**Kick-off: automatic open-mouth bagging machine**

Packers of seed, pellets and pet litter still fill and close bags by hand. We will offer them a machine that takes empty ready-made bags from stacks, fills them by weight, labels them, closes them dust-tight and hands them on lying down. We build about 12 a year, each to order for one customer and his own bags.

**Needs**
- Product: dry, free-flowing, dusty, not food, about 0.8 kg per litre.
- Bags: plastic film, flat or gusseted, for 2 to 20 kg, 550 to 850 mm long and up to 340 mm wide.
- Output: 1,800 bags an hour.
- Weight: every bag within 50 g.
- Change of bag length: from the operator's panel, in under a minute.

**Site**
- Floor space 10.5 by 6.2 m, without the control cabinet. The customer's overhead feed ends 6.3 m above the floor.
- The floor allows 9 t for the empty machine.
- The customer's take-away conveyor can be set between 500 and 1,200 mm high.
- 400 V three-phase and air at 6 bar are there. Electrical parts to IP55.

**Safety**
- Guarding to EN 415; opening a guard stops the machine.
- Anywhere people stand above the floor: ISO 14122-3, railing at least 1,100 mm.

**Money and shop**
- Selling price about €450,000, with material and bought parts under €180,000.
- We are a steel fabrication shop. Our laser bed takes 4 by 2 m, and we own no moulds or press tools.
- Two fitters do the final assembly.

---

**What 1,800 bags an hour asks**

That is one bag every 2 s. A bag must be picked, labelled, stood up, opened, filled, sealed and laid down. A 20 kg charge is 25 litres. Eight full bags may stand in the line at once: 160 kg.

**One spout or two, and what moves for bag length**

| Choice | Alternative at the brief's limits | Why it loses |
|---|---|---|
| Two spouts, two bags every 4 s | One spout, one bag every 2 s | 600 mm step and return 1.6 s, opening 0.4 s, spout down and up 1.0 s: 3.0 s |
| The floor under the bags rises and falls | Placer, transfer, spouts and sealers move 300 mm | Four groups to lift, and chutes that telescope further |
| Each bag sealed at two stops | One stop | Only about 1.2 s of heat on four plies, 0.6 mm in all |
| Weighers on their own platform | Weighers on the body's roof | The transfer's reaction would shake the load cells |

The bags stand in a row, 600 mm apart, inside a guarded body 6 m long. All mouths stay at 1,555 mm. The belts under them move from 570 to 1,070 mm, so bags of 485 to 985 mm fit. The discharge belt rides on the same table, because the take-away conveyor can follow it.

**The 4 s budget**

Transfer forward 1.2 s, mouths open 0.4 s, spouts down 0.5 s, jaws shut 0.2 s, transfer back 1.2 s, spouts up 0.5 s: 4.0 s. There is no reserve. The product falls about 3.5 m, which takes 0.84 s, so the buckets must open before the spouts are fully down.

**From the stack to the spout**

- Suction cups pull the top bag through a window in a moving slat curtain, which peels it off the stack. Each of the two lanes has its own labeller.
- The placer swings bags upright on 700 mm arms. A 100 mm crank drives a 141 mm rocker, so half a turn between dead centres gives 90 degrees, and a small overrun of the motor hardly moves the bag.
- Cups on both sides open the mouth. The spout lips then stand 64 mm inside it. A 150 mm lift takes them 86 mm clear. A stop dumps the air, and raised spouts could then sink those 150 mm, so a spring lock grips the rod of their cylinder: it holds 2 kN against their 1.3 kN. A valve of its own frees it once the cylinder has air again.

**Force needed against force available**

Masses marked * are estimates, still to be weighed.

| Axis | Needs | Has |
|---|---|---|
| Transfer, 1,200 mm | (160 kg* + 120 kg of bags) × 3.75 m/s² = 1,050 N | 1,570 N rated; the servo's 2 kW still gives 1,330 N at 1.5 m/s |
| Belt lift, 500 mm | (700 kg* + 160 kg) × 9.81, less 1.56 kN from two balancing cylinders = 6.9 kN | 10 kN on four Tr30 × 6 screws |
| Spout lift, 150 mm | 130 kg* × (9.81 + 2.4) m/s² = 1.6 kN | 2.6 kN |
| Support belt, two bags | (40 kg × 3.75 m/s² + 0.4 × 390 N of friction) × 0.075 m = 23 N m | 50 N m |
| Bucket flap | 98 N × 0.13 m = 13 N m | 720 N × 0.042 m = 30 N m |

Two 63 mm pistons press each sealing bar with 3.7 kN. Over two 7 mm ribs on a 340 mm bag that is 0.8 N/mm².

If one end post took the servo's whole 4 kN peak at rail height, it would see 4,000 × 2,165 / 151,000 = 57 N/mm². S235 yields at 235. The transfer's force reverses in every cycle, so the welds at the posts' feet still need a fatigue sum.

**Weighing without feeling the machine**

Each bucket hangs on three 50 kg cells. Bucket and charge weigh about 50 kg*, and the side with one cell takes half. The platform stands on four 140 mm box columns. The drop tubes enter the body's funnels with 3 mm clearance all round, so nothing rigid joins platform and body.

The dosing belt carries a layer 250 mm wide and 51 mm high at 0.48 m/s: 6.1 l/s, or 4.9 kg/s. A 20 kg charge takes 4.1 s, and about 1 s more to empty. The gate has the 50 mm cylinder that the machine uses in 24 places. The price is a slower cycle above about 14 kg. Both gates need a 100 mm stroke instead: a 101 mm layer brings 9.7 kg/s, and 20 kg in 2.1 s. The 0.9 s left is for a slow finish, as 50 g pass in 5 ms at full flow, and for the cells to settle. A trial at 20 kg must show that this is enough, and that the higher layer falls wholly into the bucket.

**Materials for a fabrication shop building 12 a year**

| Pieces | Material | Process | What it asks of the shape |
|---|---|---|---|
| Frames, table, platform | S235 | Sawn box section, laser-cut plate, welded | Mostly square cuts, flat joints |
| Beds, covers, housings | S235 | Laser-cut, some folded, welded or screwed | Inside bends of 1.5 thicknesses |
| Buckets, spouts | 304 | Laser-cut, some folded, throats sawn from box section, TIG-welded | Bare metal where product drops and flaps rub |
| Conveyor drums | S235 | Sawn tube, laser-cut discs, turned stubs | One 25 mm journal throughout |
| Transfer beams, sealing bars, slats | 6063-T6 | Sawn from extruded profile | Constant section |
| Picker and gusset arms | 5052 | Laser-cut | Light and flat |
| Door and window panes | Polycarbonate | Routed | Flat sheet |

The 9 t limit settles the deck. Each millimetre of plate adds 85 kg, while six joists weigh 140 kg together, so the deck is 6 mm plate on joists. At 2,722 by 4,187 mm it exceeds the laser bed even when halved, so it comes in three pieces.

The price aim settles the rest. There is one servo; most two-position moves use air. One flange bearing serves 51 places. Hopper and chutes are painted mild steel.

**Bought parts, cables and hoses**

Gearmotors, cylinders, guides, screws, belts, chains, labellers, vacuum pump and sensors are bought. The gearmotors push on to keyed stubs or screw ends.

Valve islands sit beside their cylinders, so a moving group needs only an air line and a bus line for its valves. Lines run over the roof, part of the way in a tray, drop through grommets and hang in loops to the table, heads, transfer and spouts.

**Assembly by two fitters, and service**

1. Weld the body. Slide the pre-built belt table in from the open discharge end; its 970 mm yokes pass between walls 1,000 mm apart.
2. Hang the sealing beam, spouts, placer and heads as bench-built units, then the transfer.
3. Join the feeder, close the roof and fit the funnels.
4. Erect the platform, bolt the upper funnels under it, then set the weighers and hopper on it.
5. Fit the pedestal, connect the lines, calibrate.

Conveyor drums, except the outlet belt's nose drum, drop into open slots with their stubs already welded on. Four hinged doors reach the sealers, and each weigher has a hatch.

**Check against the brief**

| Target | Verdict |
|---|---|
| Bags 550 to 850 mm long | Met on the line: 485 to 985 mm; turning the longest bags at the outlet is to be tested |
| Width 340 mm | Met: sealing bars 380 mm long |
| 1,800 bags an hour | To be tested up to about 14 kg; missed at 20 kg, about 1,400; a slow finish lowers both |
| Within 50 g | To be tested |
| Dust-tight closing | Not shown: seams made on dusty film have to be tested |
| Label on each bag | Met: one labeller a lane |
| Length change under 1 min | To be tested: the table's full 500 mm at 14 mm/s takes 36 s, but the outlet's guide bars are clamped by hand and may need moving; if so, they need a drive worked from the panel |
| 10.5 × 6.2 m, under 6.3 m | Height met: 5.67 m; floor space to be worked out: 9.35 × 5.53 m without stair, tunnel and fence |
| 9 t | Estimated 7.45 t without stair, tunnel, fence and dust hoods; to be weighed with them |
| Take-away 500 to 1,200 mm | Met: 570 to 1,070 mm |
| 400 V, 6 bar | Met if the supply has a neutral: heaters and labellers run on 230 V; the customer must confirm it, or a transformer is needed |
| IP55 | Gearmotors, islands and boxes met; parts with no stated rating, such as servo, pump, labellers, switches and photocells, to be confirmed; the operator's desk lacks a door seal and cable glands, and needs both |
| EN 415 | Missed: the discharge end and the pickers are open, and need a tunnel and a fence or light curtain; one switch watches each pair of doors, and a trial must prove that opening either door stops the machine, or each door needs a switch of its own |
| Railing 1,100 mm | Met: the top bar ends at 1,116 mm, on posts of 1,120 mm; posts of 1,100 mm would leave it at 1,096 mm. ISO 14122-3 as a whole is missed until stair and gate are added |
| Laser bed, no moulds | Met: largest plate 2,722 × 1,516 mm; the transfer-beam, sealing-bar and slat profiles need a supplier's extrusion dies, not costed |
| Two fitters | To be tested |
| Price | Not costed: the parts list has to be priced against €180,000; served by the single servo, shared bearings and cylinders; hopper and chutes in 304 will cost more than the painted ones |

Other weak spots:
- The platform has no gate or stair yet. It needs a stair and a self-closing gate; their place within the 10.5 × 6.2 m has to be worked out.
- The feeder is one weldment, 3.4 by 4.95 m, and travels as a wide load.
- Paint in the hopper and chutes will wear. Their inner faces need bare 304, like the buckets.
- There is no dust extraction at the spouts yet. Each needs a suction hood and filter; whether the customer's dust can ignite at the heated bars has to be tested.
- The dosing housings have open shaft slots above the bearings, where dust can escape. Screwed plates must cover them.
- The outlet belt's two take-up lugs sit on the same sliding plates as the bearings they push, so they cannot tighten the belt. They belong on the fixed side plates.

None of these changes is in the model that follows. The stair, gate, guards, dust hoods, dust test, fatigue sum, slot covers, take-up lugs, desk seals and glands, hopper and chute walls, and dosing gates hold up its release.

design.py (build123d, millimetres) builds the pieces and their assembly, and ends with product, the parts list, where each made piece names the folder of its shop programs. Its other words: bodies: what moves as one, the first standing still; joins: how the copies of a body hold; joints: a tree, each at 0 in the pose drawn; stops: copies that meet at the end of a range; loops: pins that close a linkage; couples: gears, screws, belts and cables; cables: drawn only; order: each copy with the way it comes from, and how far; show: about six seconds of the product at work; stands: false if it is held, hung or bolted down; mounted: what a wall, door or bench holds; carries: the load of its use; yearly: how many are made in a year; spec: the ratings, loads, sizes and flows of such a product; drives: what moves each axis; tools: tool points with their payload; unit: two parts of one bought reducer or screw. Part 1 of 10:

FILE: design.py
"""Twin-spout open-mouth bagging machine for bags of 2 to 20 kg, 1,800 bags an hour."""

import math
from functools import cache
from itertools import groupby
from itertools import product as combinations
from typing import NamedTuple

from build123d import *

# x runs across the line toward the magazine, y from the discharge face upstream; the bags travel on x = 0.

# ---------------------------------------------------------------- places
WAYS = {"+x": (1, 0, 0), "-x": (-1, 0, 0), "+y": (0, 1, 0), "-y": (0, -1, 0), "+z": (0, 0, 1), "-z": (0, 0, -1)}
HOME = Location()
HALF_TURN = Rot(0, 0, 180)


def at(x=0, y=0, z=0, way="+z", lead=None):
    """A place whose own z points along way, and whose own x along lead."""
    return Location(Plane((x, y, z), x_dir=WAYS[lead or ("+y" if way[1] == "x" else "+x")], z_dir=WAYS[way]))


def grid(xs, ys, zs, way="+z", lead=None):
    return [at(x, y, z, way, lead) for x, y, z in combinations(*(v if isinstance(v, (list, tuple, range)) else [v] for v in (xs, ys, zs)))]


def each(outer, inner):
    """Every inner place, repeated on every outer one."""
    return [a * b for a in outer for b in inner]


def both(size, middle=0):
    return [middle - size, middle + size]


def beside(middles, width):
    """Where the guides lie at both edges of each belt."""
    return [side for middle in middles for side in both(width / 2 + BELT_PLAY + BELT_GUIDE_W / 2, middle)]


def row(first, pitch, count):
    return [first + pitch * n for n in range(count)]


class Screws(NamedTuple):
    """Screws of one size: each place is the middle of the face that the head bears on."""

    kind: str
    d: int
    length: int
    places: list

    def on(self, units):
        return self._replace(places=each(units, self.places))

    def seen_from(self, unit):
        return self.on([unit.inverse()])


# ---------------------------------------------------------------- standard parts
CLEARANCE = {3: 3.4, 4: 4.5, 5: 5.5, 6: 6.6, 8: 9, 10: 11, 12: 13.5, 16: 17.5, 20: 22}  # ISO 273, medium
PITCH = {3: 0.5, 4: 0.7, 5: 0.8, 6: 1, 8: 1.25, 10: 1.5, 12: 1.75, 16: 2, 18: 1, 20: 2.5, 22: 1, 24: 3}
HEXAGON = {6: (10, 4), 8: (13, 5.3), 10: (16, 6.4), 12: (18, 7.5), 16: (24, 10)}  # ISO 4017: across flats, head
BEND_RADIUS = 1.5  # inside, in sheet thicknesses
SHAFT, JOURNAL = 25, 24.98  # bore of the inserts and hollow shafts, and the h6 journal in it
KEY_W, KEY_H, KEY_L, KEY_DEPTH, KEY_AT = 8, 7, 40, 4, 70  # DIN 6885 A 8 x 7
SIDE_T = 8  # conveyor side plates
DRUM_SETBACK = 18  # from a side plate's outer face to the end of its drum
SHAFT_SLOT = 33
BELT_T = 3
# All screws and pivot screws are set with thread locker. Bearing bolts hold in 0.8 d, the height of a nut; pivot screws and the screws
# of light strips and covers hold in three pitches or more.
BEARING_H, BEARING_FLANGE, BEARING_HALF = 36, 11, 65  # PCJTY25
BEARING_BOLTS = Screws("hex", 10, 20, grid(both(49.5), 0, BEARING_FLANGE))
BEARING_GRUB = Screws("set", 6, 6, [at(0, JOURNAL / 2 + 6, 31, "+y")])
GEARBOX_H = 125
GEARBOX_BOLTS = Screws("cap", 8, 20, grid(both(50), both(50), 12))
GEARBOX_GRUB = Screws("set", 8, 10, [at(0, -JOURNAL / 2 - 10, GEARBOX_H + 8, "-y")])
STUB, SHAFT_TUBE = 29.8, 40  # the stubs' welded ends, and the 40 x 5 tube that takes them
TERMINAL_X = 215  # from the output axis to the motor's terminal box


class Guided(NamedTuple):
    """A guided cylinder: the body lies under z = 0, and the yoke moves along +z."""

    bore: int
    stroke: int
    wide: int
    thick: int
    base: int
    screw: int
    grip: int

    @property
    def long(self):
        return self.base + self.stroke

    @property
    def face(self):
        return 2 + 2 * self.screw

    @property
    def fixing(self):
        return Screws("cap", self.screw, self.grip, [at(x, self.thick / 2, z, "+y") for x, z in zip(both(self.wide / 6), (-18, 18 - self.long))])

    def yoke_screws(self, plate, length):
        return Screws("cap", self.screw, length, grid(both(self.wide / 5), 0, self.face + plate))


SHORT_SLIDE = Guided(20, 50, 84, 36, 40, 6, 45)
GUSSET_SLIDE = Guided(20, 150, 84, 36, 60, 6, 45)
TIPPER_SLIDE = Guided(32, 150, 110, 46, 60, 8, 55)
PICKER_SLIDE = Guided(25, 250, 96, 46, 60, 8, 55)
SPOUT_SLIDE = Guided(80, 150, 200, 90, 96, 10, 100)
CUP_L, PIN_L, FOOT_HEIGHTS = 64, 14, (230, 385)
COLLAR_H, COLLAR_GRUB = 16, Screws("set", 8, 10, [at(29.98 / 2 + 10, 0, 8, "+x")])
BELT_GUIDE_W, BELT_PLAY = 10, 0.3
SWING_L, SWING_STROKE, SWING_HALF = 205, 50, 27  # eye to eye, run out; stroke; half the barrel
BAG_L, BAG_T = 635, 0.6  # the bag that the machine is set for, and its four plies
BOARD_W, BOARD_H, BOARD_Z = 140, 110, 14
BOARD_XS, BOARD_YS = [0, *both(BOARD_W / 2 - 6)], both(BOARD_H / 2 - 6)
BOARD_SCREWS = Screws("cap", 3, 8, grid(BOARD_XS, BOARD_YS, BOARD_Z + 1.6))
LID_SCREWS = Screws("cap", 4, 30, grid(both(89), both(104), 90))
BOX_SCREWS = Screws("button", 6, 10, grid(0, both(85), 3))
BOX_GLANDS = grid(row(-60, 30, 5), -115, 40, "-y")
SMALL_DRUM, LARGE_DRUM, DRUM_WALL = 120, 150, 5

# ---------------------------------------------------------------- guarded body
BODY_X, BODY_L, BODY_H = 580, 6000, 2300
FRAME_T, FRAME_WALL = 80, 6  # walls
INNER_X, FRAME_X = BODY_X - FRAME_T, BODY_X - FRAME_T / 2
POST_L, FOOT_T = 200, 15
SILL_Z, SILL_TOP, LINTEL_Z = 80, 280, 2150
OPENING_H, OPENING_Z = LINTEL_Z - SILL_TOP, (LINTEL_Z + SILL_TOP) / 2
STILE_W, MIDDLE_FOOT_Y = 100, 2940
BAYS = [(300, 1500), (1600, 3180), (3480, 4370)]
ROOF_TIE_Z, ROOF_T = 2240, 3
STATION, BAG_PITCH = 1200, 600
SPOUT_Y, LANE_Y = 3900, 5100  # the middles of the two spouts and of the two lanes
CORNERS = grid(both(FRAME_X), [POST_L / 2, BODY_L - POST_L / 2], 0)
MIDDLE_FEET = grid(both(FRAME_X), MIDDLE_FOOT_Y, 0)
END_YS = [FRAME_T / 2, BODY_L - FRAME_T / 2]
FUNNEL_TIES = grid(0, both(490, SPOUT_Y), (ROOF_TIE_Z + BODY_H) / 2)
ROOF_TIES = grid(0, [950, 3000, 4800], (ROOF_TIE_Z + BODY_H) / 2)
FLOOR_TIES = grid(0, [1550, MIDDLE_FOOT_Y], 170)
HINGE_X, HINGE_ZS = BODY_X + 8, row(-795, 795, 3)
DOORS = [at(HINGE_X, y, OPENING_Z, way, lead) for bay in BAYS[:2] for y, way, lead in zip(bay, ("-z", "+z"), ("+y", "-y"))]
DOOR_WIDTHS = [(far - near) / 2 - 3 for near, far in BAYS[:2]]
DOOR_T = 8
HINGES = grid(0, 0, HINGE_ZS)
HINGE_POST_SCREWS = Screws("button", 6, 12, grid(-22, -2, both(30), "+y")).on(HINGES)
HINGE_DOOR_SCREWS = Screws("button", 6, 16, grid(24, -8 - DOOR_T, both(30), "-y")).on(HINGES)
HANDLE_SCREWS = Screws("button", 6, 16, grid(0, -8 - DOOR_T, both(50), "-y"))
HANDLE_INSET = 45
DOOR_HANDLES = [door * Pos(DOOR_WIDTHS[n // 2] - HANDLE_INSET, 0) for n, door in enumerate(DOORS)]
DOOR_SWITCHES = [at(BODY_X - DOOR_T, (near + far) / 2, z, way) for z, way in ((SILL_TOP, "+z"), (LINTEL_Z, "-z")) for near, far in BAYS[:2]]
DOOR_SWITCH_SCREWS = Screws("cap", 5, 35, grid(-15, both(35), 30))
DOOR_TAG_D, DOOR_TAGS = 10, grid(20, -8 - DOOR_T, both(OPENING_H / 2 - 19), "+y")  # from the handle; they face the switch and the catch
PANE_Y, END_PANEL_T = POST_L - 30, 6
PANE_W = (BODY_L - 2 * PANE_Y) / 5
REAR_PANES = grid(-BODY_X, row(PANE_Y + PANE_W / 2, PANE_W, 5), OPENING_Z)
REAR_MULLIONS = grid(-FRAME_X, [*row(PANE_Y + PANE_W, PANE_W, 4), 4400], OPENING_Z)  # behind the panes' seams and the lift motor
PANE_SCREWS = Screws("button", 6, 12, grid(-6, both(450), both(OPENING_H / 2 + 25), "-x"))
SPOUT_PANE = at(BODY_X, sum(BAYS[2]) / 2, OPENING_Z, "+z", "-x")
SPOUT_PANE_SCREWS = Screws("button", 6, 12, grid(-6, both(400), both(OPENING_H / 2 + 25), "-x"))
ROOF_SEAMS = [0, 1500, 3000, 4800, BODY_L]
ROOF_SCREWS = [Screws("button", 6, 10, grid(both(FRAME_X), [y0 + 300, y1 - 300], BODY_H + ROOF_T)) for y0, y1 in zip(ROOF_SEAMS, ROOF_SEAMS[1:])]
EYE_PAD_D, EYE_PAD_T = 56, 20
EYE_BOLTS = grid(both(FRAME_X - 80), END_YS, BODY_H + EYE_PAD_T)
END_PANEL_SCREWS = Screws("button", 6, 12, grid(both(FRAME_X), BODY_L + END_PANEL_T, [400, 1250, 2100], "+y"))
SILLS = grid(both(FRAME_X), 0, (SILL_Z + SILL_TOP) / 2)
LINTELS = grid(both(FRAME_X), 0, (LINTEL_Z + BODY_H) / 2)
HINGE_STILES = [at(FRAME_X, BAYS[0][0] - STILE_W / 2, OPENING_Z)]
PLACER_STILE = at(FRAME_X, BAYS[2][1] + STILE_W / 2, OPENING_Z)
MULLIONS = [at(FRAME_X, (a[1] + b[0]) / 2, OPENING_Z) for a, b in zip(BAYS, BAYS[1:])]
END_POSTS = [CORNERS[1], CORNERS[3]]
SPOUT_HATCH = (150, 440)  # half sizes of the roof's opening

# ---------------------------------------------------------------- belt lift and support belts
BELT_Z = 920
LIFT_RANGE = (-350, 150)
LIFT_YS, LIFT_SCREW_X, LIFT_COLUMN_X = [500, 4400], 330, 440
LIFT_BASE_Z, LIFT_PLATE_T, LIFT_LEAD = 180, 20, 6
SPINE_Z, SPINE, SPINE_X = 630, 60, 140
LIFT_MOTOR_Z = 900
LIFT_SCREWS = [at(x, y, LIFT_BASE_Z, "+z", "+y") for y in LIFT_YS[::-1] for x in both(LIFT_SCREW_X)]
LIFT_COLUMNS = grid(both(LIFT_COLUMN_X), LIFT_YS[0], LIFT_BASE_Z) + [at(LIFT_COLUMN_X, LIFT_YS[1], LIFT_BASE_Z)]
LIFT_NUTS = [place * Pos(0, 0, SPINE_Z - LIFT_PLATE_T - LIFT_BASE_Z) for place in LIFT_SCREWS]
LIFT_BUSHES = [place * Pos(0, 0, SPINE_Z - LIFT_BASE_Z) for place in LIFT_COLUMNS]
LIFT_MOTOR = at(-LIFT_SCREW_X, LIFT_YS[1], LIFT_MOTOR_Z, "+z", "-y")
LIFT_COLLARS = [LIFT_BUSHES[0] * Pos(0, 0, z) for z in (LIFT_RANGE[0] - 54 - COLLAR_H, LIFT_RANGE[1] + 10)]
NUT_SCREWS = Screws("cap", 6, 20, grid(both(30), 0, -12, "-z"))
BUSH_SCREWS = Screws("cap", 6, 20, grid(0, both(30), 10))
LIFT_CHAIN_Z, LIFT_SPROCKET_R = -60, 36  # 08B, 19 teeth, under the base plates
LIFT_SHOES = [at(s * (LIFT_SCREW_X + LIFT_SPROCKET_R), tie.position.Y, tie.position.Z - 30, "-z", lead) for tie in FLOOR_TIES for s, lead in ((-1, "-x"), (1, "+x"))]
SHOE_SCREWS = Screws("cap", 6, 12, grid(-50, both(25), 6))
SPROCKET_GRUB = Screws("set", 8, 10, [at(0, JOURNAL / 2 + 10, LIFT_CHAIN_Z + 20, "+y")])
SUPPORT_X, SUPPORT_PITCH, SUPPORT_SPAN, SUPPORT_BELT_W = SPINE_X + SPINE / 2 + SIDE_T, 1160, 1000, 300
SUPPORT_Z = BELT_Z - BELT_T - LARGE_DRUM / 2
SUPPORTS = grid(0, row(-170, SUPPORT_PITCH, 4), SUPPORT_Z)
SUPPORT_SIDES = [at(-SUPPORT_X, 0, 0, "-x"), at(SUPPORT_X, 0, 0, "+x")]
SUPPORT_DRIVES = [SUPPORTS[0] * SUPPORT_SIDES[0], *each(SUPPORTS[1:], SUPPORT_SIDES[1:])]
SUPPORT_FREE_ENDS = [SUPPORTS[0] * SUPPORT_SIDES[1], *each(SUPPORTS[1:], SUPPORT_SIDES[:1])]
SUPPORT_IDLERS = [each(SUPPORTS, [Pos(0, SUPPORT_SPAN) * side]) for side in SUPPORT_SIDES[::-1]]
TAKE_UP_BOLT = Screws("hex", 10, 60, [at(-BEARING_HALF - 60, 0, 10, "-x")])
TAKE_UP, TAKE_UP_SCREWS = 12, BEARING_BOLTS._replace(kind="cap", length=30)
TAKE_UPS = SUPPORT_IDLERS[0] + SUPPORT_IDLERS[1]
SUPPORT_PLATES = [at(SUPPORT_X, 0, 0, "+x"), at(SIDE_T - SUPPORT_X, 0, 0, "+x")]
MOTOR_SIDES = [SUPPORTS[0] * SUPPORT_PLATES[1], *each(SUPPORTS[1:], SUPPORT_PLATES[:1])]
BEARING_SIDES = [SUPPORTS[0] * SUPPORT_PLATES[0], *each(SUPPORTS[1:], SUPPORT_PLATES[1:])]
STRAPS = [place * Rot(0, 0, 180 * (place.y_axis.direction.Z < 0)) for place in TAKE_UPS]
LEG_Y = -1400

# ---------------------------------------------------------------- discharge
OUT_X0, OUT_X1, OUT_Z = -523, 223, BELT_Z - BELT_T - SMALL_DRUM / 2
OUT_DRIVE_Y, OUT_NOSE_Y = -335, -1927
OUT_BELT_X = (-470, 130)
OUT_BASE_Z = SPINE_Z + 2 * SPINE
OUT_DRIVE = [at(OUT_X1, OUT_DRIVE_Y, OUT_Z, "+x"), at(OUT_X0, OUT_DRIVE_Y, OUT_Z, "-x")]
OUT_NOSE = [at(OUT_X1 + SIDE_T, OUT_NOSE_Y, OUT_Z, "+x", "-y"), at(OUT_X0 - SIDE_T, OUT_NOSE_Y, OUT_Z, "-x", "-y")]
NOSE_BOLTS = Screws("hex", 8, 16, grid([-330, -220], both(32), 0))
EDGE_STRIP_SCREWS = Screws("button", 5, 16, grid(170, row(-1520, 500, 3), BELT_Z + 6))
LEG_XS, LEG_H, LEG_POST, CARRIAGE_X, CARRIAGE_Z = (450, -1070), 1400, 40, -60, 660
LEGS = [at(LEG_XS[0], LEG_Y), at(LEG_XS[1], LEG_Y, 0, "+z", "-x")]
LEG_ROLLERS = grid(CARRIAGE_X + 8, both(LEG_POST / 2 + 26.3), [760, 1170], "+x")
LEG_CYLINDER = at(72, 0, CARRIAGE_Z + 8)
LEG_CYLINDER_SCREWS = Screws("cap", 8, 20, grid(both(28), both(28), -8, "-z")).on([LEG_CYLINDER])
UPRIGHT, UPRIGHT_TOP = 50, 1590
UPRIGHTS = [at(LEG_XS[0] + CARRIAGE_X - UPRIGHT / 2, LEG_Y - 80), at(430, -800)]
UPRIGHT_HOLES = row(1110, 70, 7)
BAR_X, BAR_END_Y = 100, -550
TOP_BAR_Z, LOW_BAR_Z = UPRIGHT_HOLES[4], UPRIGHT_HOLES[1]
BAR_ROD_SEATS = [UPRIGHTS[0] * Pos(0, 0, TOP_BAR_Z), UPRIGHTS[1] * Pos(0, 0, TOP_BAR_Z), UPRIGHTS[1] * Pos(0, 0, LOW_BAR_Z)]
BAR_RODS = [at(BAR_X + 3, seat.position.Y, seat.position.Z, "+x") for seat in BAR_ROD_SEATS]
BAR_CLAMP = Screws("cap", 6, 20, [at(0, -27.5, 0, "-y")])
TIPPER = at(148, -1130, 1070, "-x", "-y")
TIPPER_SCREWS = TIPPER_SLIDE.yoke_screws(10, 20)
SLOPE = [(-480, BELT_Z + 10), (-985, 1130), (-997, 1098)]
SLOPE_RIB_YS = [-1250, -480]
DRUM_D, DRUM_H = 420, 224
DRUM = at(-560, -1780, 1159, "-z")  # z = 0 is the underside of its lid
DRUM_PAD_BOLTS = Screws("hex", 8, 16, grid(LEG_XS[1] - CARRIAGE_X + 8, LEG_Y - 70, [1155, 1213], "+x"))
OUT_BOX = at(461, -665, 1090, "+x", "+y")
STANDING_BAGS = grid(0, [0, BAG_PITCH, 2 * BAG_PITCH, 5 * BAG_PITCH], BELT_Z)
LYING_BAG = Pos(-150, -1700, BELT_Z) * Rot(0, 0, 28)

# ---------------------------------------------------------------- transfer
RAIL_Z, RUNNER_H, PORTAL_YS, TAIL_HANGER_Y = 2180, 40, [1500, 3250], 5700
RAILS = grid(INNER_X, PORTAL_YS, RAIL_Z, "-x", "+y") + grid(-INNER_X, [*PORTAL_YS, TAIL_HANGER_Y], RAIL_Z, "+x", "+y")
RAIL_SCREWS = Screws("cap", 6, 20, grid(row(-1200, 360, 4), 0, 13))  # size 25: holes at 60, those between are plugged
RUNNER_SCREWS = Screws("cap", 6, 16, grid(both(17.5), both(17.5), RUNNER_H + 10))
HANGER_X, HANGER_TOP = INNER_X - RUNNER_H - 10 - 20, 2150
BEAM_X, BEAM_Z, BEAM_W, BEAM_H, BEAM_WALL = 180, 1310, 80, 160, 9
HANGERS = [at(0, rail.position.Y, 0, "+z", "+x" if rail.position.X > 0 else "-x") for rail in RAILS]
BEAM_SCREWS = Screws("cap", 6, 20, grid(BEAM_X + BEAM_W / 2 + 10, both(52), both(40, BEAM_Z), "+x"))
BAG_YS = row(SPOUT_Y + BAG_PITCH / 2 - 5 * BAG_PITCH, BAG_PITCH, 6)
LANE_YS = both(BAG_PITCH / 2, LANE_Y)
GRIP_X, GRIP_Z = BEAM_X - BEAM_W / 2 - 5, BEAM_Z + BEAM_H / 2 + SHORT_SLIDE.thick / 2
GRIPS = grid(GRIP_X, BAG_YS, GRIP_Z, "-x", "-y") + grid(-GRIP_X, BAG_YS, GRIP_Z, "+x", "+y")
HOLDERS = grid(-GRIP_X, LANE_YS, GRIP_Z, "+x", "+y")
GRIP_TRAVEL = SHORT_SLIDE.stroke - 2  # the strips meet before the pistons bottom
GRIP_REACH = GRIP_X - GRIP_TRAVEL
GRIP_SCREWS, PLATE_SCREWS = SHORT_SLIDE.yoke_screws(4, 16), SHORT_SLIDE.yoke_screws(8, 16)
HOLDER_CUPS = grid(both(70), 32, SHORT_SLIDE.face + 8)
PULLEY_X, PULLEY_YS, PULLEY_R, TOOTHED_W = -380, [1775, 3400], 37, 32  # AT10, 24 teeth
PULLEYS = grid(PULLEY_X, PULLEY_YS, HANGER_TOP)
SERVO_SCREWS = Screws("cap", 8, 20, grid(both(38), both(38), 0))
PULLEY_GRUB = Screws("set", 8, 10, [at(0, -21, 33, "-y")])
BELT_CLAMP = at(PULLEY_X + PULLEY_R, PORTAL_YS[1], RAIL_Z + 3, "-x", "+y")
BELT_CLAMP_SCREWS = Screws("cap", 6, 20, grid(both(16), both(21), 8))
BEAMS = grid(both(BEAM_X), 0, BEAM_Z)

# ---------------------------------------------------------------- sealing heads and exit unit
SEAL_Z, SEAL_RANGE, JAW_STROKE = 1530, (-50, 50), 38  # the bars meet 2 mm before their pistons bottom
MOUTH_Z = BELT_Z + BAG_L
HEADS = grid(0, BAG_YS[:4], SEAL_Z)
HEAD_HALF, CHEEK_T, HEAD_TOP = 200, 15, 390
HEAD_SIDES = each(HEADS, [HOME, HALF_TURN])
JAW_PLATE_X, JAW = 180, 40
JAW_CYLINDERS = grid(JAW_PLATE_X, both(150), 0, "-x")
JAW_CYLINDER_SCREWS = Screws("cap", 8, 100, [at(v, v, -88, "-z") for v in both(28)])
HEATER_X = JAW_STROKE + 12
HEAD_BOLTS = Screws("cap", 6, 16, grid(both(26), both(120), HEAD_TOP, "-z"))
PRESSERS = each(HEADS[2:], [at(298, 0, 240, "-z", "+y")])
HEAD_BEAM_Z, HEAD_BEAM_W, HEAD_BEAM_H, HEAD_BEAM_END = SEAL_Z + HEAD_TOP + 50, 120, 80, -240
HOIST_Y, HOIST_Z, CARRIER_TOP = 1775, 2270, HEAD_BEAM_Z + HEAD_BEAM_H / 2 + 20
GUIDE_BUSH_L = 120
HOIST_COLUMNS = grid(both(150), both(135, HOIST_Y), HOIST_Z, "-z")
HOIST_BUSHES = grid(both(150), both(135, HOIST_Y), CARRIER_TOP)
HOIST_COLLARS = [HOIST_BUSHES[0] * Pos(0, 0, z) for z in (SEAL_RANGE[0] - GUIDE_BUSH_L - COLLAR_H, SEAL_RANGE[1] + 10)]
HOIST_MOTOR = at(-110, HOIST_Y, HOIST_Z, "-z")
HOIST_NUT = at(-110, HOIST_Y, CARRIER_TOP - 20, "+z", "+y")
HOIST_END_BOLT = Screws("hex", 10, 20, [at(0, 0, -3, "-z")])
EXIT_SLIDE = at(130, HEAD_BEAM_END - 10 - TIPPER_SLIDE.thick / 2, 1990, "-z")
EXIT_YOKE = EXIT_SLIDE * Pos(0, 0, TIPPER_SLIDE.stroke)
EXIT_SCREWS = TIPPER_SLIDE.yoke_screws(8, 20)
EXIT_SHELF_Z, PINCH_Y, PINCH_R, PINCH_DROP = 1640, -420, 46, 175
PINCH_DRIVE, PINCH_IDLER = at(-PINCH_R - 0.1, PINCH_Y, EXIT_SHELF_Z), at(PINCH_R + 0.1, PINCH_Y, EXIT_SHELF_Z - 8, "-z")  # closer than a bag is thick
HEATER_GRUB = Screws("set", 5, 12, [at(HEATER_X, 0, 17)])

# ---------------------------------------------------------------- spouts


def linked(first, second):
    """The place of a rod whose eyes lie on two parallel pins."""
    return Location(Plane(first.position, x_dir=second.position - first.position, z_dir=first.z_axis.direction))


def toward(x, z, x1, z1, length):
    """The point that lies length from (x, z), at the side distance of x1, on the side of z1."""
    return x1, z + math.copysign(math.sqrt(length**2 - (x1 - x) ** 2), z1 - z)


SPOUT_Z, SPOUT_LIFT = 1870, SPOUT_SLIDE.stroke
SPOUTS = grid(0, both(BAG_PITCH / 2, SPOUT_Y), SPOUT_Z)  # z = 0 is the level of the shells' pivots
HALVES = each(SPOUTS, [HOME, HALF_TURN])
THROAT, CARRIER_Z, CARRIER_T, CARRIER_X = 180, 140, 15, 272
SHELL_PIVOT_X, SHELL_Y, SHELL_T, SHELL_TILT = 62, 95, 2, 15.5
SHELL_SWING, SHELL_DRAW = 13, 28  # the shells open until the bag is taut, at most up to the clamp pads; their pistons draw this far
SHELL = Pos(118, 0, 35) * Rot(0, SHELL_TILT, 0)  # the top edge of the shell's back
SHELL_PIVOTS = [at(SHELL_PIVOT_X, -THROAT / 2, 0, "-y"), at(SHELL_PIVOT_X, THROAT / 2, 0, "+y")]
LEVER_PIN = (41, 29)
CROSS_PINS = [at(LEVER_PIN[0] * s, -SHELL_Y - 8, LEVER_PIN[1] * s, "-y") for s in (1, -1)]
SHELL_EAR = (170, -90)
SHELL_LUG = toward(*SHELL_EAR, 185, 100, SWING_L)
SHELL_PINS = [at(x, PIN_L / 2, z, "-y") for x, z in (SHELL_LUG, SHELL_EAR)]
SHELL_CYLINDERS = each(HALVES, [linked(*SHELL_PINS)])
SLOTTED_SCREWS = Screws("cap", 8, 20, grid(CARRIER_X + 8, both(200), CARRIER_Z + CARRIER_T / 2, "+x"))
GUSSET_CYLINDER = at(CARRIER_X - GUSSET_SLIDE.thick / 2, 101, 30, "+y", "-z")
GUSSET_Y = 101 + GUSSET_SLIDE.face
GUSSET_SCREWS = GUSSET_SLIDE.yoke_screws(8, 16).on([GUSSET_CYLINDER])
PINCHER, PINCH_STROKE = at(0, GUSSET_Y + 8, -270, "+y"), 10
PINCHER_SCREWS = Screws("button", 5, 16, grid(both(20), 0, -8, "-z")).on([PINCHER])
CLAMP = at(130, 0, -340, "-x", "+y")
CLAMP_SHELF_Z = CLAMP.position.Z + SHORT_SLIDE.thick / 2
OPENERS = grid(GRIP_X, both(BAG_PITCH / 2, SPOUT_Y), 1460, "-x", "+y")  # they draw the bag's front wall away from the transfer's cups
OPENER_CUPS, OPENER_SHELF_Z = grid(both(70), 0, SHORT_SLIDE.face + 8), OPENERS[0].position.Z + SHORT_SLIDE.thick / 2
SPOUT_YOKE = at(0, SPOUT_Y, SPOUT_Z + CARRIER_Z + CARRIER_T + SPOUT_SLIDE.face, "-z")
SPOUT_CYLINDER = SPOUT_YOKE * Pos(0, 0, -SPOUT_LIFT)
SPOUT_YOKE_SCREWS = SPOUT_SLIDE.yoke_screws(CARRIER_T, 30).on([SPOUT_YOKE])

# ---------------------------------------------------------------- placer and its housing
ANNEX_X, ANNEX_HALF, ANNEX_Z, ANNEX_POST = 1076, 640, 850, (100, 60)
ANNEX_POST_X = ANNEX_X - ANNEX_POST[0] / 2
ANNEX_POSTS = grid(ANNEX_POST_X, both(ANNEX_HALF - 30, LANE_Y), 0)
ANNEX_BEAMS = grid(ANNEX_X - 30, LANE_Y, [ANNEX_Z + 30, BODY_H - 30])
ANNEX_CHEEK_HALF = ANNEX_HALF - 52
ANNEX_FACE = at(0, LANE_Y - ANNEX_HALF, 0, "-y")
ANNEX_FACES = [ANNEX_FACE, at(0, LANE_Y + ANNEX_HALF + 3, 0, "-y")]
ANNEX_FACE_SCREWS = Screws("button", 6, 10, grid(ANNEX_POST_X, row(950, 620, 3), 3))
ANNEX_SCREWS = Screws("button", 6, 10, [*ANNEX_FACE_SCREWS.on([ANNEX_FACE]).places, *grid(ANNEX_POST_X, LANE_Y + ANNEX_HALF + 3, row(950, 620, 3), "+y"),
                                        *grid(ANNEX_X + 4, both(ANNEX_HALF - 30, LANE_Y), row(1000, 580, 3), "+x"), *grid(ANNEX_X - 30, both(400, LANE_Y), BODY_H + ROOF_T)])
WINDOW_W, WINDOW_ZS = 500, (1110, 2195)
WINDOWS = grid(ANNEX_X, both(WINDOW_W / 2 + 35, LANE_Y), sum(WINDOW_ZS) / 2)
WINDOW_SCREWS = Screws("button", 4, 10, grid(-6, both(WINDOW_W / 2 - 30), both((WINDOW_ZS[1] - WINDOW_ZS[0]) / 2 + 12), "-x"))
PLACER_X, PLACER_Z, PLACER_ARM, CRANK_R, PLACER_ROD = 700, 1498, 700, 100, 360
PLACER_ENDS = [at(PLACER_X, LANE_Y + s * ANNEX_CHEEK_HALF, PLACER_Z, way, "+z") for s, way in ((-1, "-y"), (1, "+y"))]
PLACER_ARMS = grid(PLACER_X, LANE_YS, PLACER_Z)
PLACER_CUPS = grid(0, both(70), CUP_L - PLACER_ARM, "-z")
CRANK = at(PLACER_X + CRANK_R, LANE_Y + 68, PLACER_Z + PLACER_ROD, "+y", "-x")
CRANK_Y = LANE_Y + 68 - 46
PLACER_PINS = grid(PLACER_X + CRANK_R, CRANK_Y, [PLACER_Z + PLACER_ROD + CRANK_R, PLACER_Z + CRANK_R], "-y")
RATING_PLATE = ANNEX_FACE * Pos(860, 1640, 3)
JOG_STATION = ANNEX_FACE * Pos(915, 1010, 3)
JOG_STATION_SCREWS = Screws("button", 4, 10, grid(0, both(78), 6))

# ---------------------------------------------------------------- bag lanes, slat chains and pickers
LANE_HALF, LANE_TOP, LANE_BELT_Z, CENTRE_T = 630, 815, 800, 20
LANE_INSIDE = LANE_HALF - SIDE_T
LANE_SIDES = grid(0, [LANE_Y - LANE_HALF, LANE_Y + LANE_INSIDE], 0)
LANE_X, WINDOW_X, TOWER_XS, TOWER_TOP, SILL_LEVEL = 620, 2500, (3710, 4030), 1200, 330
LANE_DRUM_XS, LANE_DRUM_Z = [1000, 2130], LANE_BELT_Z - BELT_T - SMALL_DRUM / 2
LANE_ENDS = [grid(LANE_DRUM_XS, LANE_Y + s * LANE_HALF, LANE_DRUM_Z, way, lead) for s, way, lead in ((-1, "-y", "+x"), (1, "+y", "+x"))]
LANE_DRIVE = LANE_ENDS[0][0] * Rot(0, 0, -90)
LANE_BELT_YS = [y + dy for y in LANE_YS for dy in both(130)]
LANE_BELT_W = 120
LANE_TIES = grid([1150, 2200], LANE_Y, 190) + grid(1560, LANE_Y, 620)
SLAT_XS, SLAT_ZS, SPROCKET_R, SPROCKET_TEETH, CHAIN_T, CHAIN_HALF = [2400, 3930], [230, 708], 75, 36, 12, 220
SLAT_CORNERS = [(x, z) for x in SLAT_XS[::-1] for z in SLAT_ZS[::-1]]  # the first is driven
SLAT_DRIVES = [at(SLAT_XS[1], LANE_Y + s * LANE_HALF, SLAT_ZS[1], way, "-z") for s, way in ((-1, "-y"), (1, "+y"))]
SLAT_CENTRE_SEATS = [at(x, LANE_Y + s * CENTRE_T / 2, z, way, "+z") for x, z in SLAT_CORNERS for s, way in ((-1, "-y"), (1, "+y"))]
SLAT_SIDE_SEATS = [at(x, LANE_Y + s * LANE_INSIDE, z, way, "+z") for x, z in SLAT_CORNERS[1:] for s, way in ((-1, "+y"), (1, "-y"))]
INSIDE_SEAT = Pos(0, 0, BEARING_H + 5) * Rot(180, 0, 0)  # a stub whose bearing sits on the near face of its plate
SPROCKETS = [at(x, y + dy, z, "+y", "+z") for x, z in SLAT_CORNERS for y in LANE_YS for dy in both(CHAIN_HALF)]
CHAINS = grid(0, [y + dy for y in LANE_YS for dy in both(CHAIN_HALF)], 0, "-y")
SLAT_PITCH, SLAT_OUT = 50.8, SPROCKET_R + CHAIN_T
SLAT_ROW = grid(SLAT_XS[1] + SLAT_OUT, 0, row(SLAT_ZS[0] + 35, SLAT_PITCH, 9), "+x", "+z") + grid(row(SLAT_XS[1] - 25, -SLAT_PITCH, 4) + row(3150, -SLAT_PITCH, 9), 0, SLAT_ZS[1] + SLAT_OUT)
SLATS = each(grid(0, LANE_YS, 0), SLAT_ROW)
SLAT_SCREWS = Screws("button", 4, 10, grid(0, both(CHAIN_HALF), 2))
TOWER_TIE_X = 3750
TOWER_TIES = [at(x, y, z, way) for x, z in ((TOWER_TIE_X + 90, 470), (TOWER_TIE_X, TOWER_TOP - 36), (SLAT_XS[0], 470)) for y, way in zip(both((LANE_INSIDE + CENTRE_T / 2) / 2, LANE_Y), ("+z", "-z"))]
SLAT_SHOES = grid(SLAT_XS[0] - 30, [chain.position.Y for chain in CHAINS], 470, "-x", "+y")
SLAT_SHOE_SCREWS = Screws("cap", 6, 12, grid(both(24), 0, 6))
PICKERS = grid(TOWER_TIE_X + 40 + PICKER_SLIDE.thick / 2, LANE_YS, 1122, "-z", "+y")
PICKER_SCREWS = PICKER_SLIDE.yoke_screws(8, 20)
PICKER_CUPS = grid(both(70), -380, PICKER_SLIDE.face + 8)
PICKER_STEM = 286  # at full stroke the cups reach the stack belts
LANE_FEET = grid([1150, 3990], both(LANE_HALF + 32, LANE_Y), 0)
FILTERS = grid(3870, both(LANE_HALF - 75, LANE_Y), TOWER_TOP + 6)
FILTER_SCREWS = Screws("cap", 6, 12, grid(both(125), 0, 6))
MANIFOLD = at(TOWER_XS[1] - 30, LANE_Y, TOWER_TOP)
MANIFOLD_SCREWS = Screws("cap", 6, 16, grid(0, both(70), 8))
TOWER_BOX = at(3875, LANE_Y - LANE_HALF, 1075, "-y", "+z")
COVER_H = 1030
TOWER_COVERS = [at(TOWER_XS[1], LANE_Y, 680, way) for way in ("+z", "-z")]
COVER_SCREWS = Screws("button", 5, 10, grid(8, -14, row(-420, 420, 3), "+x") + grid(-12, -LANE_HALF - 3, both(300), "-y"))
LABEL_BRIDGE_XS, LABEL_BRIDGE_HALF, LABEL_Z, LABEL_CABLE_Y = [1760, 2270], 78, LANE_TOP + 50, 60
LABEL_STANDS = [at(LABEL_BRIDGE_XS[1], LANE_YS[0] + 200, LABEL_Z), at(LABEL_BRIDGE_XS[0], LANE_YS[1] + 200, LABEL_Z)]
LABELLERS = [at(2240, LANE_YS[0] + 130, 1150, "-y"), at(2145, LANE_YS[1] + 130, 1150, "-y")]
STAND_BOLTS = Screws("cap", 8, 20, grid(both(45), both(60), 12))
LABELLER_BOLTS = [Screws("cap", 8, 20, grid(stand.position.X + reach - head.position.X, both(70, -50), 12)) for stand, head, reach in zip(LABEL_STANDS, LABELLERS, (0, 105))]
REELS = [(-100, 635, 390), (165, 385, 330)]
CHAIN_SCREWS = SLAT_SCREWS._replace(places=[CHAINS[0].inverse() * Pos(0, CHAINS[0].position.Y, 0) * slat * Pos(0, 0, 2) for slat in SLAT_ROW])
STAND_SEATS = [bolts.on([head]).seen_from(stand) for bolts, head, stand in zip(LABELLER_BOLTS, LABELLERS, LABEL_STANDS)]
LANE_GUIDE_SCREWS = Screws("button", 5, 10, grid([1250, 1900], 26, 2))
LANE_GUIDES = [at(0, y + 215, LANE_BELT_Z - 4) for y in LANE_YS] + [at(sum(LANE_DRUM_XS), y - 215, LANE_BELT_Z - 4, "+z", "-x") for y in LANE_YS]

# ---------------------------------------------------------------- bag magazine: one stack conveyor from each side
MAG_XS, MAG_TOP, MAG_BOTTOM, END_BOX_L = (2530, 3780), 786, 292, 200
MAG_MIDDLE, MAG_HALF = sum(MAG_XS) / 2, (MAG_XS[1] - MAG_XS[0]) / 2
STACK_XS, STACK_Z = (2548, 3660), 560
STACK_DRUM_Z, STACK_FOOT_Z = STACK_Z - BELT_T - SMALL_DRUM / 2, SILL_LEVEL + 60
MAG_END_YS, STACK_DRIVE_YS, STACK_IDLER_YS = [2400, 7350], [2680, 7070], both(120, LANE_Y)
END_BOXES = [at(MAG_MIDDLE, MAG_END_YS[0]), at(MAG_MIDDLE, MAG_END_YS[1], 0, "+z", "-x")]
STACK_DRIVES = grid(STACK_XS[0], STACK_DRIVE_YS, STACK_DRUM_Z, "-x", "+z")
STACK_FREE_ENDS = grid(STACK_XS[1], STACK_DRIVE_YS, STACK_DRUM_Z, "+x")
STACK_IDLERS = [grid(STACK_XS[0], STACK_IDLER_YS, STACK_DRUM_Z, "-x"), grid(STACK_XS[1], STACK_IDLER_YS, STACK_DRUM_Z, "+x")]
STACK_BELT_XS, STACK_BELT_W = row(2850, 300, 3), 60
MAG_TIES = grid(MAG_MIDDLE, [2560, 3500, LANE_Y - LANE_HALF - 30, LANE_Y + LANE_HALF + 30, 7190], SILL_LEVEL + 30)
MAG_FEET = each(END_BOXES, grid(both(MAG_HALF - 62), 98, 0))
MAG_RUNS = [(MAG_END_YS[0] + END_BOX_L, LANE_Y - LANE_HALF - 10), (LANE_Y + LANE_HALF + 10, MAG_END_YS[1] - END_BOX_L)]
SHUTTER_Y, SHUTTER_L, SHUTTER_PITCH = 2640, 1500, 44
SHUTTER_RAIL_YS = both(600, SHUTTER_Y + SHUTTER_L / 2)
SHUTTER_SLATS = grid(MAG_XS[1] + 7, SHUTTER_Y, row(180, SHUTTER_PITCH, 8), "+y", "+z")
MAG_BOX = at(MAG_XS[1], 2520, 650, "+x")
MAG_BOX_SCREWS = Screws("cap", 5, 70, grid(both(55), 0, 65))
STACK_H, STACKS = 18, grid(3220, [3550, 4150, *LANE_YS], STACK_Z)

# ---------------------------------------------------------------- platform
DECK_XS, DECK_YS, DECK_Z, DECK_T = (-1480, 1250), (2845, 7040), 4020, 6
DECK_TOP, EDGE_H, EDGE_W, GIRDER_Z = DECK_Z + DECK_T, 140, 60, 3840
COLUMN, COLUMN_XS, COLUMN_FAR_Y, HEAD_T = 140, (-1120, 960), 6250, 15
COLUMNS = [at(COLUMN_XS[1], 3290), at(COLUMN_XS[1], COLUMN_FAR_Y), at(COLUMN_XS[0], 4150, 0, "+z", "-x"), at(COLUMN_XS[0], COLUMN_FAR_Y, 0, "+z", "-x")]
GUSSET_DROP, GUSSET_REACH = 650, (390, 620)
COLUMN_BOLTS = Screws("hex", 10, 25, grid(-20, row(130, 170, 4), GIRDER_Z - HEAD_T, "-z"))
GIRDERS = grid(COLUMN_XS, 0, (GIRDER_Z + DECK_Z) / 2)
JOISTS = grid(0, [3020, 3620, 4180, 4790, 5520, COLUMN_FAR_Y], DECK_Z - 60)
DECK_SEAMS = [DECK_YS[0] + 4, 4180, 5520, DECK_YS[1] - 4]
BRACE, BRACE_FOOT_Z, SIDE_BRACE_ANGLE, REAR_BRACE_ANGLE = 60, 2380, 41, 31
RAILING_H, RAILING_POST, RAILING_BAR, TOE_H = 1120, 40, 30, 200
RAILING_XS = row(DECK_XS[0] + 34, (DECK_XS[1] - DECK_XS[0] - 68) / 2, 3)
RAILING_YS = row(DECK_YS[0] + 34, (DECK_YS[1] - DECK_YS[0] - 68) / 3, 4)
RAILING_ZS = [4640, DECK_TOP + RAILING_H - RAILING_BAR / 2 - 4]
RAILING_POSTS = grid(RAILING_XS[::2], RAILING_YS, DECK_TOP) + grid(RAILING_XS[1], RAILING_YS[::3], DECK_TOP)
PUMP = at(520, 6800, 4330)
PUMP_BOLTS = Screws("hex", 10, 20, grid([20, 420], both(130), 10))
PUMP_GRILLES = grid(row(50, 100, 4), -112, 205, "-y")
WEIGHERS = grid(0, both(590, SPOUT_Y), DECK_TOP)
SIDE_BRACES = [at(COLUMN_XS[1], y, BRACE_FOOT_Z, "+z", lead) * Rot(0, SIDE_BRACE_ANGLE, 0) for y, lead in ((COLUMNS[0].position.Y + COLUMN / 2, "+y"), (COLUMN_FAR_Y - COLUMN / 2, "-y"))]
REAR_BRACES = [at(x, COLUMN_FAR_Y, BRACE_FOOT_Z, "+z", lead) * Rot(0, REAR_BRACE_ANGLE, 0) for x, lead in ((COLUMN_XS[0] + COLUMN / 2, "+x"), (COLUMN_XS[1] - COLUMN / 2, "-x"))]
EDGE_Z, EDGE_IN = DECK_Z - EDGE_H / 2, EDGE_W + 4
END_CHANNELS = [at(DECK_XS[0] + 4, DECK_YS[0] + EDGE_IN, EDGE_Z, "+x", "+z"), at(DECK_XS[0] + 4, DECK_YS[1] - EDGE_IN, EDGE_Z, "+x", "-z")]
SIDE_CHANNELS = [at(DECK_XS[0] + EDGE_IN, DECK_YS[0] + EDGE_IN, EDGE_Z, "+y", "-z"), at(DECK_XS[1] - EDGE_IN, DECK_YS[0] + EDGE_IN, EDGE_Z, "+y", "+z")]

# ---------------------------------------------------------------- weighers (z = 0 is the deck), hopper and chutes
HOUSING_HALF, HOUSING_T, HOUSING_X, STEP_Z, FEEDER_X, FEEDER_TOP = 200, 5, -450, 650, (-150, 830), 975
HOUSING_INSIDE = HOUSING_HALF - SIDE_T
HOUSING_SIDES = grid(0, [-HOUSING_INSIDE - HOUSING_T, HOUSING_INSIDE], 0)
FEEDER_SIDES = grid(0, [-HOUSING_HALF, HOUSING_INSIDE], 0)
BELLY_X, BASE_T = 370, 8
WEIGHER_BOLTS = Screws("cap", 6, 16, grid([HOUSING_X - 28, BELLY_X + 70], both(150), BASE_T))
HATCH = at(-110, -HOUSING_INSIDE - HOUSING_T, 340, "-y")
HATCH_SCREWS = Screws("button", 5, 10, grid(both(290), both(235), 3))
HATCH_HANDLES = [HATCH * Pos(x, 15, 3) * Rot(90, 0, 0) * Pos(0, 8) for x in both(235)]
HATCH_HANDLE_SCREWS = Screws("button", 6, 10, grid(0, -11, both(50), "-y"))
DOSING_XS, DOSING_Z, DOSING_BELT_W = [675, 162], 735, 320
DOSING_ENDS = [grid(DOSING_XS, s * HOUSING_HALF, DOSING_Z, way) for s, way in ((1, "+y"), (-1, "-y"))]
INLET_XS, INLET_HALF, LID_T = (480, 760), 140, 8
TROUGH_X, TROUGH_HALF = DOSING_XS[0] - 6, 125  # the layer lies on the flat of the belt, and is narrower than the bucket
FEEDER_LID_BOLTS = Screws("button", 5, 16, grid([FEEDER_X[0] + 25, FEEDER_X[1] - 25], both(170), FEEDER_TOP + LID_T))
SKIRT_H = FEEDER_TOP - DOSING_Z - SMALL_DRUM / 2 - BELT_T - 1
SKIRTS = [at(0, 0, FEEDER_TOP - SKIRT_H / 2, way) for way in ("+z", "-z")]
GATE = at(430, 0, 1130, "-z", "-y")
BUCKET_X, BUCKET_HALF, BUCKET_TOP, BUCKET_T, FLAP_SWING = 195, 135, 600, 5, 62
FLAP_X, FLAP_Z, FLAP_L = 218, 265, 265
FLAP = Pos(FLAP_X, 0, FLAP_Z) * Rot(0, -30, 0)  # its floor lies under z = -24
FLAP_PIVOTS = [at(FLAP_X, -BUCKET_HALF - BUCKET_T, FLAP_Z, "-y"), at(FLAP_X, BUCKET_HALF + BUCKET_T, FLAP_Z, "+y")]
FLAP_EAR = (FLAP_X + 42, FLAP_Z - 24)
FLAP_LUG = toward(*FLAP_EAR, FLAP_X + 46, 400, SWING_L)
FLAP_PINS = [at(x, PIN_L / 2, z, "-y") for x, z in (FLAP_LUG, FLAP_EAR)]
BUCKET_HALVES = each(WEIGHERS, [HOME, HALF_TURN])
FLAP_CYLINDERS = each(BUCKET_HALVES, [linked(*FLAP_PINS)])
CELL_X, CELL_Y, CELL_Z = 245, 116, 520
CELLS = [at(CELL_X, 0, CELL_Z, "+z", "+y"), at(-CELL_X, -CELL_Y, CELL_Z, "+z", "+y"), at(-CELL_X, CELL_Y, CELL_Z, "+z", "-y")]
CELL_SEAT_Y = 160
CELL_BAR_BOLTS = Screws("hex", 8, 20, grid(CELL_X, both(CELL_SEAT_Y), CELL_Z - 10, "-z"))
CELL_SCREWS = Screws("cap", 8, 45, grid([80, 102], 0, 36))
CELL_LOAD_SCREW = Screws("cap", 8, 20, [at(0, 0, 58)])
SUMMING_BOX = at(HOUSING_X, 0, 490, "-x", "-y")
HOPPER_Z, HOPPER_RIM_Z, HOPPER_X, HOPPER_HALF, HOPPER_T = DECK_TOP + FEEDER_TOP + LID_T + 6, 5670, 1220, 920, 3
HOPPER_BOLTS = Screws("hex", 8, 16, grid([INLET_XS[0] + 10, INLET_XS[1] - 10], both(INLET_HALF + 30), FEEDER_TOP + LID_T + 6))
FUNNEL_HALF, FUNNEL_T, NECK, NECK_Z = (350, 185), 3, 84, 3300
FUNNEL_BOLTS = Screws("cap", 6, 12, grid(both(FUNNEL_HALF[0] + 28), both(100), -DECK_T - 6, "-z"))
CHUTES = grid(0, both(BAG_PITCH / 2, SPOUT_Y), 0)
NECK_BOLTS = Screws("hex", 8, 16, grid(both(112), both(60), NECK_Z))
DROP_D, CHUTE_PLATE_ZS, LOW_FUNNEL_Z = 180, [2866, NECK_Z - 16], 2720
CHUTE_RODS = grid(both(232), [SPOUT_Y - 512, SPOUT_Y, SPOUT_Y + 512], 0)
LOW_FUNNEL_HALF, FUNNEL_BASE_Z = (235, 262), BODY_H + ROOF_T + 10
FUNNEL_BASE_BOLTS = Screws("cap", 6, 20, grid(both(160), both(490, SPOUT_Y), FUNNEL_BASE_Z))
AIR_UNIT = at(170, 3290, 2560, "-y")
AIR_UNIT_SCREWS = Screws("cap", 6, 16, grid(both(45), 0, 8))


def wall_plane(corners, inside):
    """The plane of a funnel's wall through its inner corners; its z points outward, away from the inside point."""
    a, b, c = (Vector(p) for p in corners[:3])
    normal = (b - a).cross(c - a).normalized()
    return Plane(a, x_dir=b - a, z_dir=normal if normal.dot(a - Vector(inside)) > 0 else -normal)


def funnel_walls(top, bottom, z1, z0, t):
    """Corners of the +x, -y, +y and -x walls between two rectangles (x0, x1, y0, y1); each edge that would cut into its flange is moved clear of it."""
    rings = [[(r[1], r[2], z), (r[1], r[3], z), (r[0], r[3], z), (r[0], r[2], z)] for r, z in ((top, z1), (bottom, z0))]
    inside, walls = sum((Vector(p) for ring in rings for p in ring), Vector()) / 8, []
    for i, j in ((0, 1), (3, 0), (1, 2), (2, 3)):
        a, b, c, d = (Vector(p) for p in (rings[0][i], rings[0][j], rings[1][j], rings[1][i]))
        plane = wall_plane([a, b, c], inside)
        up, down = (max(0, s * plane.z_dir.Z) * t / (z1 - z0) for s in (1, -1))
        walls.append((plane, [a + (d - a) * up, b + (c - b) * up, c + (b - c) * down, d + (a - d) * down]))
    return walls


UPPER_WALLS = funnel_walls((-FUNNEL_HALF[0], FUNNEL_HALF[0], *both(FUNNEL_HALF[1], WEIGHERS[0].position.Y - SPOUT_Y)), (-NECK, NECK, *both(NECK, -BAG_PITCH / 2)), DECK_Z - 6, NECK_Z, FUNNEL_T)
LOWER_WALLS = funnel_walls((*both(LOW_FUNNEL_HALF[0]), *both(LOW_FUNNEL_HALF[1])), (-77, 77, -77, 77), LOW_FUNNEL_Z, FUNNEL_BASE_Z, FUNNEL_T)
HOPPER_WALLS = funnel_walls((INLET_XS[0], HOPPER_X, -HOPPER_HALF, -2.5), (*INLET_XS, *both(INLET_HALF, WEIGHERS[0].position.Y - SPOUT_Y)), HOPPER_RIM_Z, HOPPER_Z, HOPPER_T)
FUNNELS = [at(0, SPOUT_Y), at(0, SPOUT_Y, 0, "+z", "-x")]


def wall_places(wall, t):
    """A hopper wall on the near leg, and the same plate turned over on the far leg."""
    plane, flip = wall[0], lambda v: Vector(v.X, -v.Y, v.Z)
    far = Plane(flip(plane.origin + plane.z_dir * t), x_dir=flip(plane.x_dir), z_dir=-flip(plane.z_dir))
    return each([FUNNELS[0]], [plane.location, far.location])

# ---------------------------------------------------------------- operator pedestal, tray and connector box
PEDESTAL = Pos(1445, 2770, 0) * Rot(0, 0, 32)
PEDESTAL_ENTRY, ENTRY_D = at(0, 50, 80, "+y"), 28
DESK_W, DESK_D, DESK_ZS, DESK_T = 350, 150, (1010, 1480), 3
DESK = PEDESTAL * at(25, -DESK_D / 2, sum(DESK_ZS) / 2, "-y")  # z = 0 is the back of its door
DESK_H = DESK_ZS[1] - DESK_ZS[0]
DESK_SCREWS = Screws("button", 5, 10, grid(both(DESK_W / 2 - 16), both(DESK_H / 2 - 40), DESK_T))
SCREEN_AT, SCREEN_SCREWS = Pos(0, 105, DESK_T), Screws("button", 4, 10, grid(both(78), both(58), 6))
BUTTON_PITCH = 42
BLACK_BUTTONS = grid(row(-95, BUTTON_PITCH, 7), -175, DESK_T)[:6] + grid([-95, 73], -105, DESK_T) + grid([-11, 115], -30, DESK_T)
WHITE_BUTTONS = grid([-53, -11, 31, 115], -105, DESK_T) + grid([-95, -53], -30, DESK_T)
STOP_BUTTON = at(52, -30, DESK_T)
TRAY_X, TRAY_W, TRAY_H, TRAY_END = 480, 110, 62, 2850
TRAY_SCREWS = Screws("button", 6, 10, [*grid(TRAY_X, [500, 1300, 2500], BODY_H + ROOF_T + 2), *grid(both(250), 150, BODY_H + ROOF_T + 2)])
CONNECTOR_BOX = at(0, BODY_L + END_PANEL_T, 1500, "+y", "-x")
CONNECTOR_SCREWS = Screws("cap", 6, 12, grid(both(330), both(350), 6))

# ---------------------------------------------------------------- valve islands, sensors and cable ways
ISLAND_SCREWS = Screws("cap", 5, 12, grid(both(70), 0, 6))
OUTLETS = grid(row(-45, 18, 6), -33, 42, "-y") + grid(row(-45, 18, 6), -33, 20, "-y")
AIR_IN, AIR_OUT, BUS_IN, BUS_OUT = grid(row(-45, 30, 4), 33, 30, "+y")

HEAD_ISLAND = at(280, 125, 287, "+x", "+y")
HEAD_ISLANDS = each(HEADS, [HEAD_ISLAND])
BEAM_ISLANDS = [at(s * (BEAM_X + BEAM_W / 2), 2700, BEAM_Z, way, lead) for s, way, lead in ((1, "+x", "-y"), (-1, "-x", "+y"))]
SPOUT_ISLAND = at(CARRIER_X + 8, 0, 48, "+x", "+y")
SPOUT_ISLANDS = each(HALVES, [SPOUT_ISLAND])
OPENER_ISLAND = at(INNER_X - 55, SPOUT_Y, OPENER_SHELF_Z + 10, "+z", "-y")
OUT_ISLAND = at(OUT_X1, -960, 825, "+x", "-y")
TOWER_ISLAND = MANIFOLD * at(0, -330, 0, "+z", "-y")
WEIGHER_ISLAND, WEIGHER_GROMMET = at(HOUSING_X, 0, 95, "-x"), at(HOUSING_X, 0, 235, "-x")
GROMMET_D, GROMMET_PITCH = 80, 15
TABLE_GROMMET, HEAD_GROMMET, SERVO_GROMMET, TRANSFER_GROMMET, SPOUT_GROMMET, PLACER_GROMMET = ROOF_GROMMETS = [
    at(x, y, BODY_H + ROOF_T) for x, y in ((-450, 150), (340, HOIST_Y), (-280, HOIST_Y), (340, 2600), (340, 3750), (340, 5000))]
DECK_GROMMETS = grid([760, 620], 6420, DECK_TOP)
LABEL_GROMMETS = grid(LABEL_BRIDGE_XS, LANE_Y + LABEL_CABLE_Y, LABEL_Z)
LANE_EYES = grid(LABEL_BRIDGE_XS[0], [y - 110 for y in LANE_YS], LABEL_Z)  # they time the bags' stop under the placer
CABLE_CLAMPS = grid(HEAD_BEAM_W / 2, [300, 900, 1500, 2100, 2700], HEAD_BEAM_Z - 5, "+x", "+z")
CABLE_CLAMP_SCREWS = Screws("cap", 6, 12, grid(0, both(24), 6))
EXIT_EYE = at(UPRIGHTS[1].position.X + 4, -940, 965, "+x")
INDEX_EYES = [at(3780, LANE_Y + s * LANE_HALF, SLAT_ZS[1] + SLAT_OUT + 3, way) for s, way in ((-1, "-y"), (1, "+y"))]
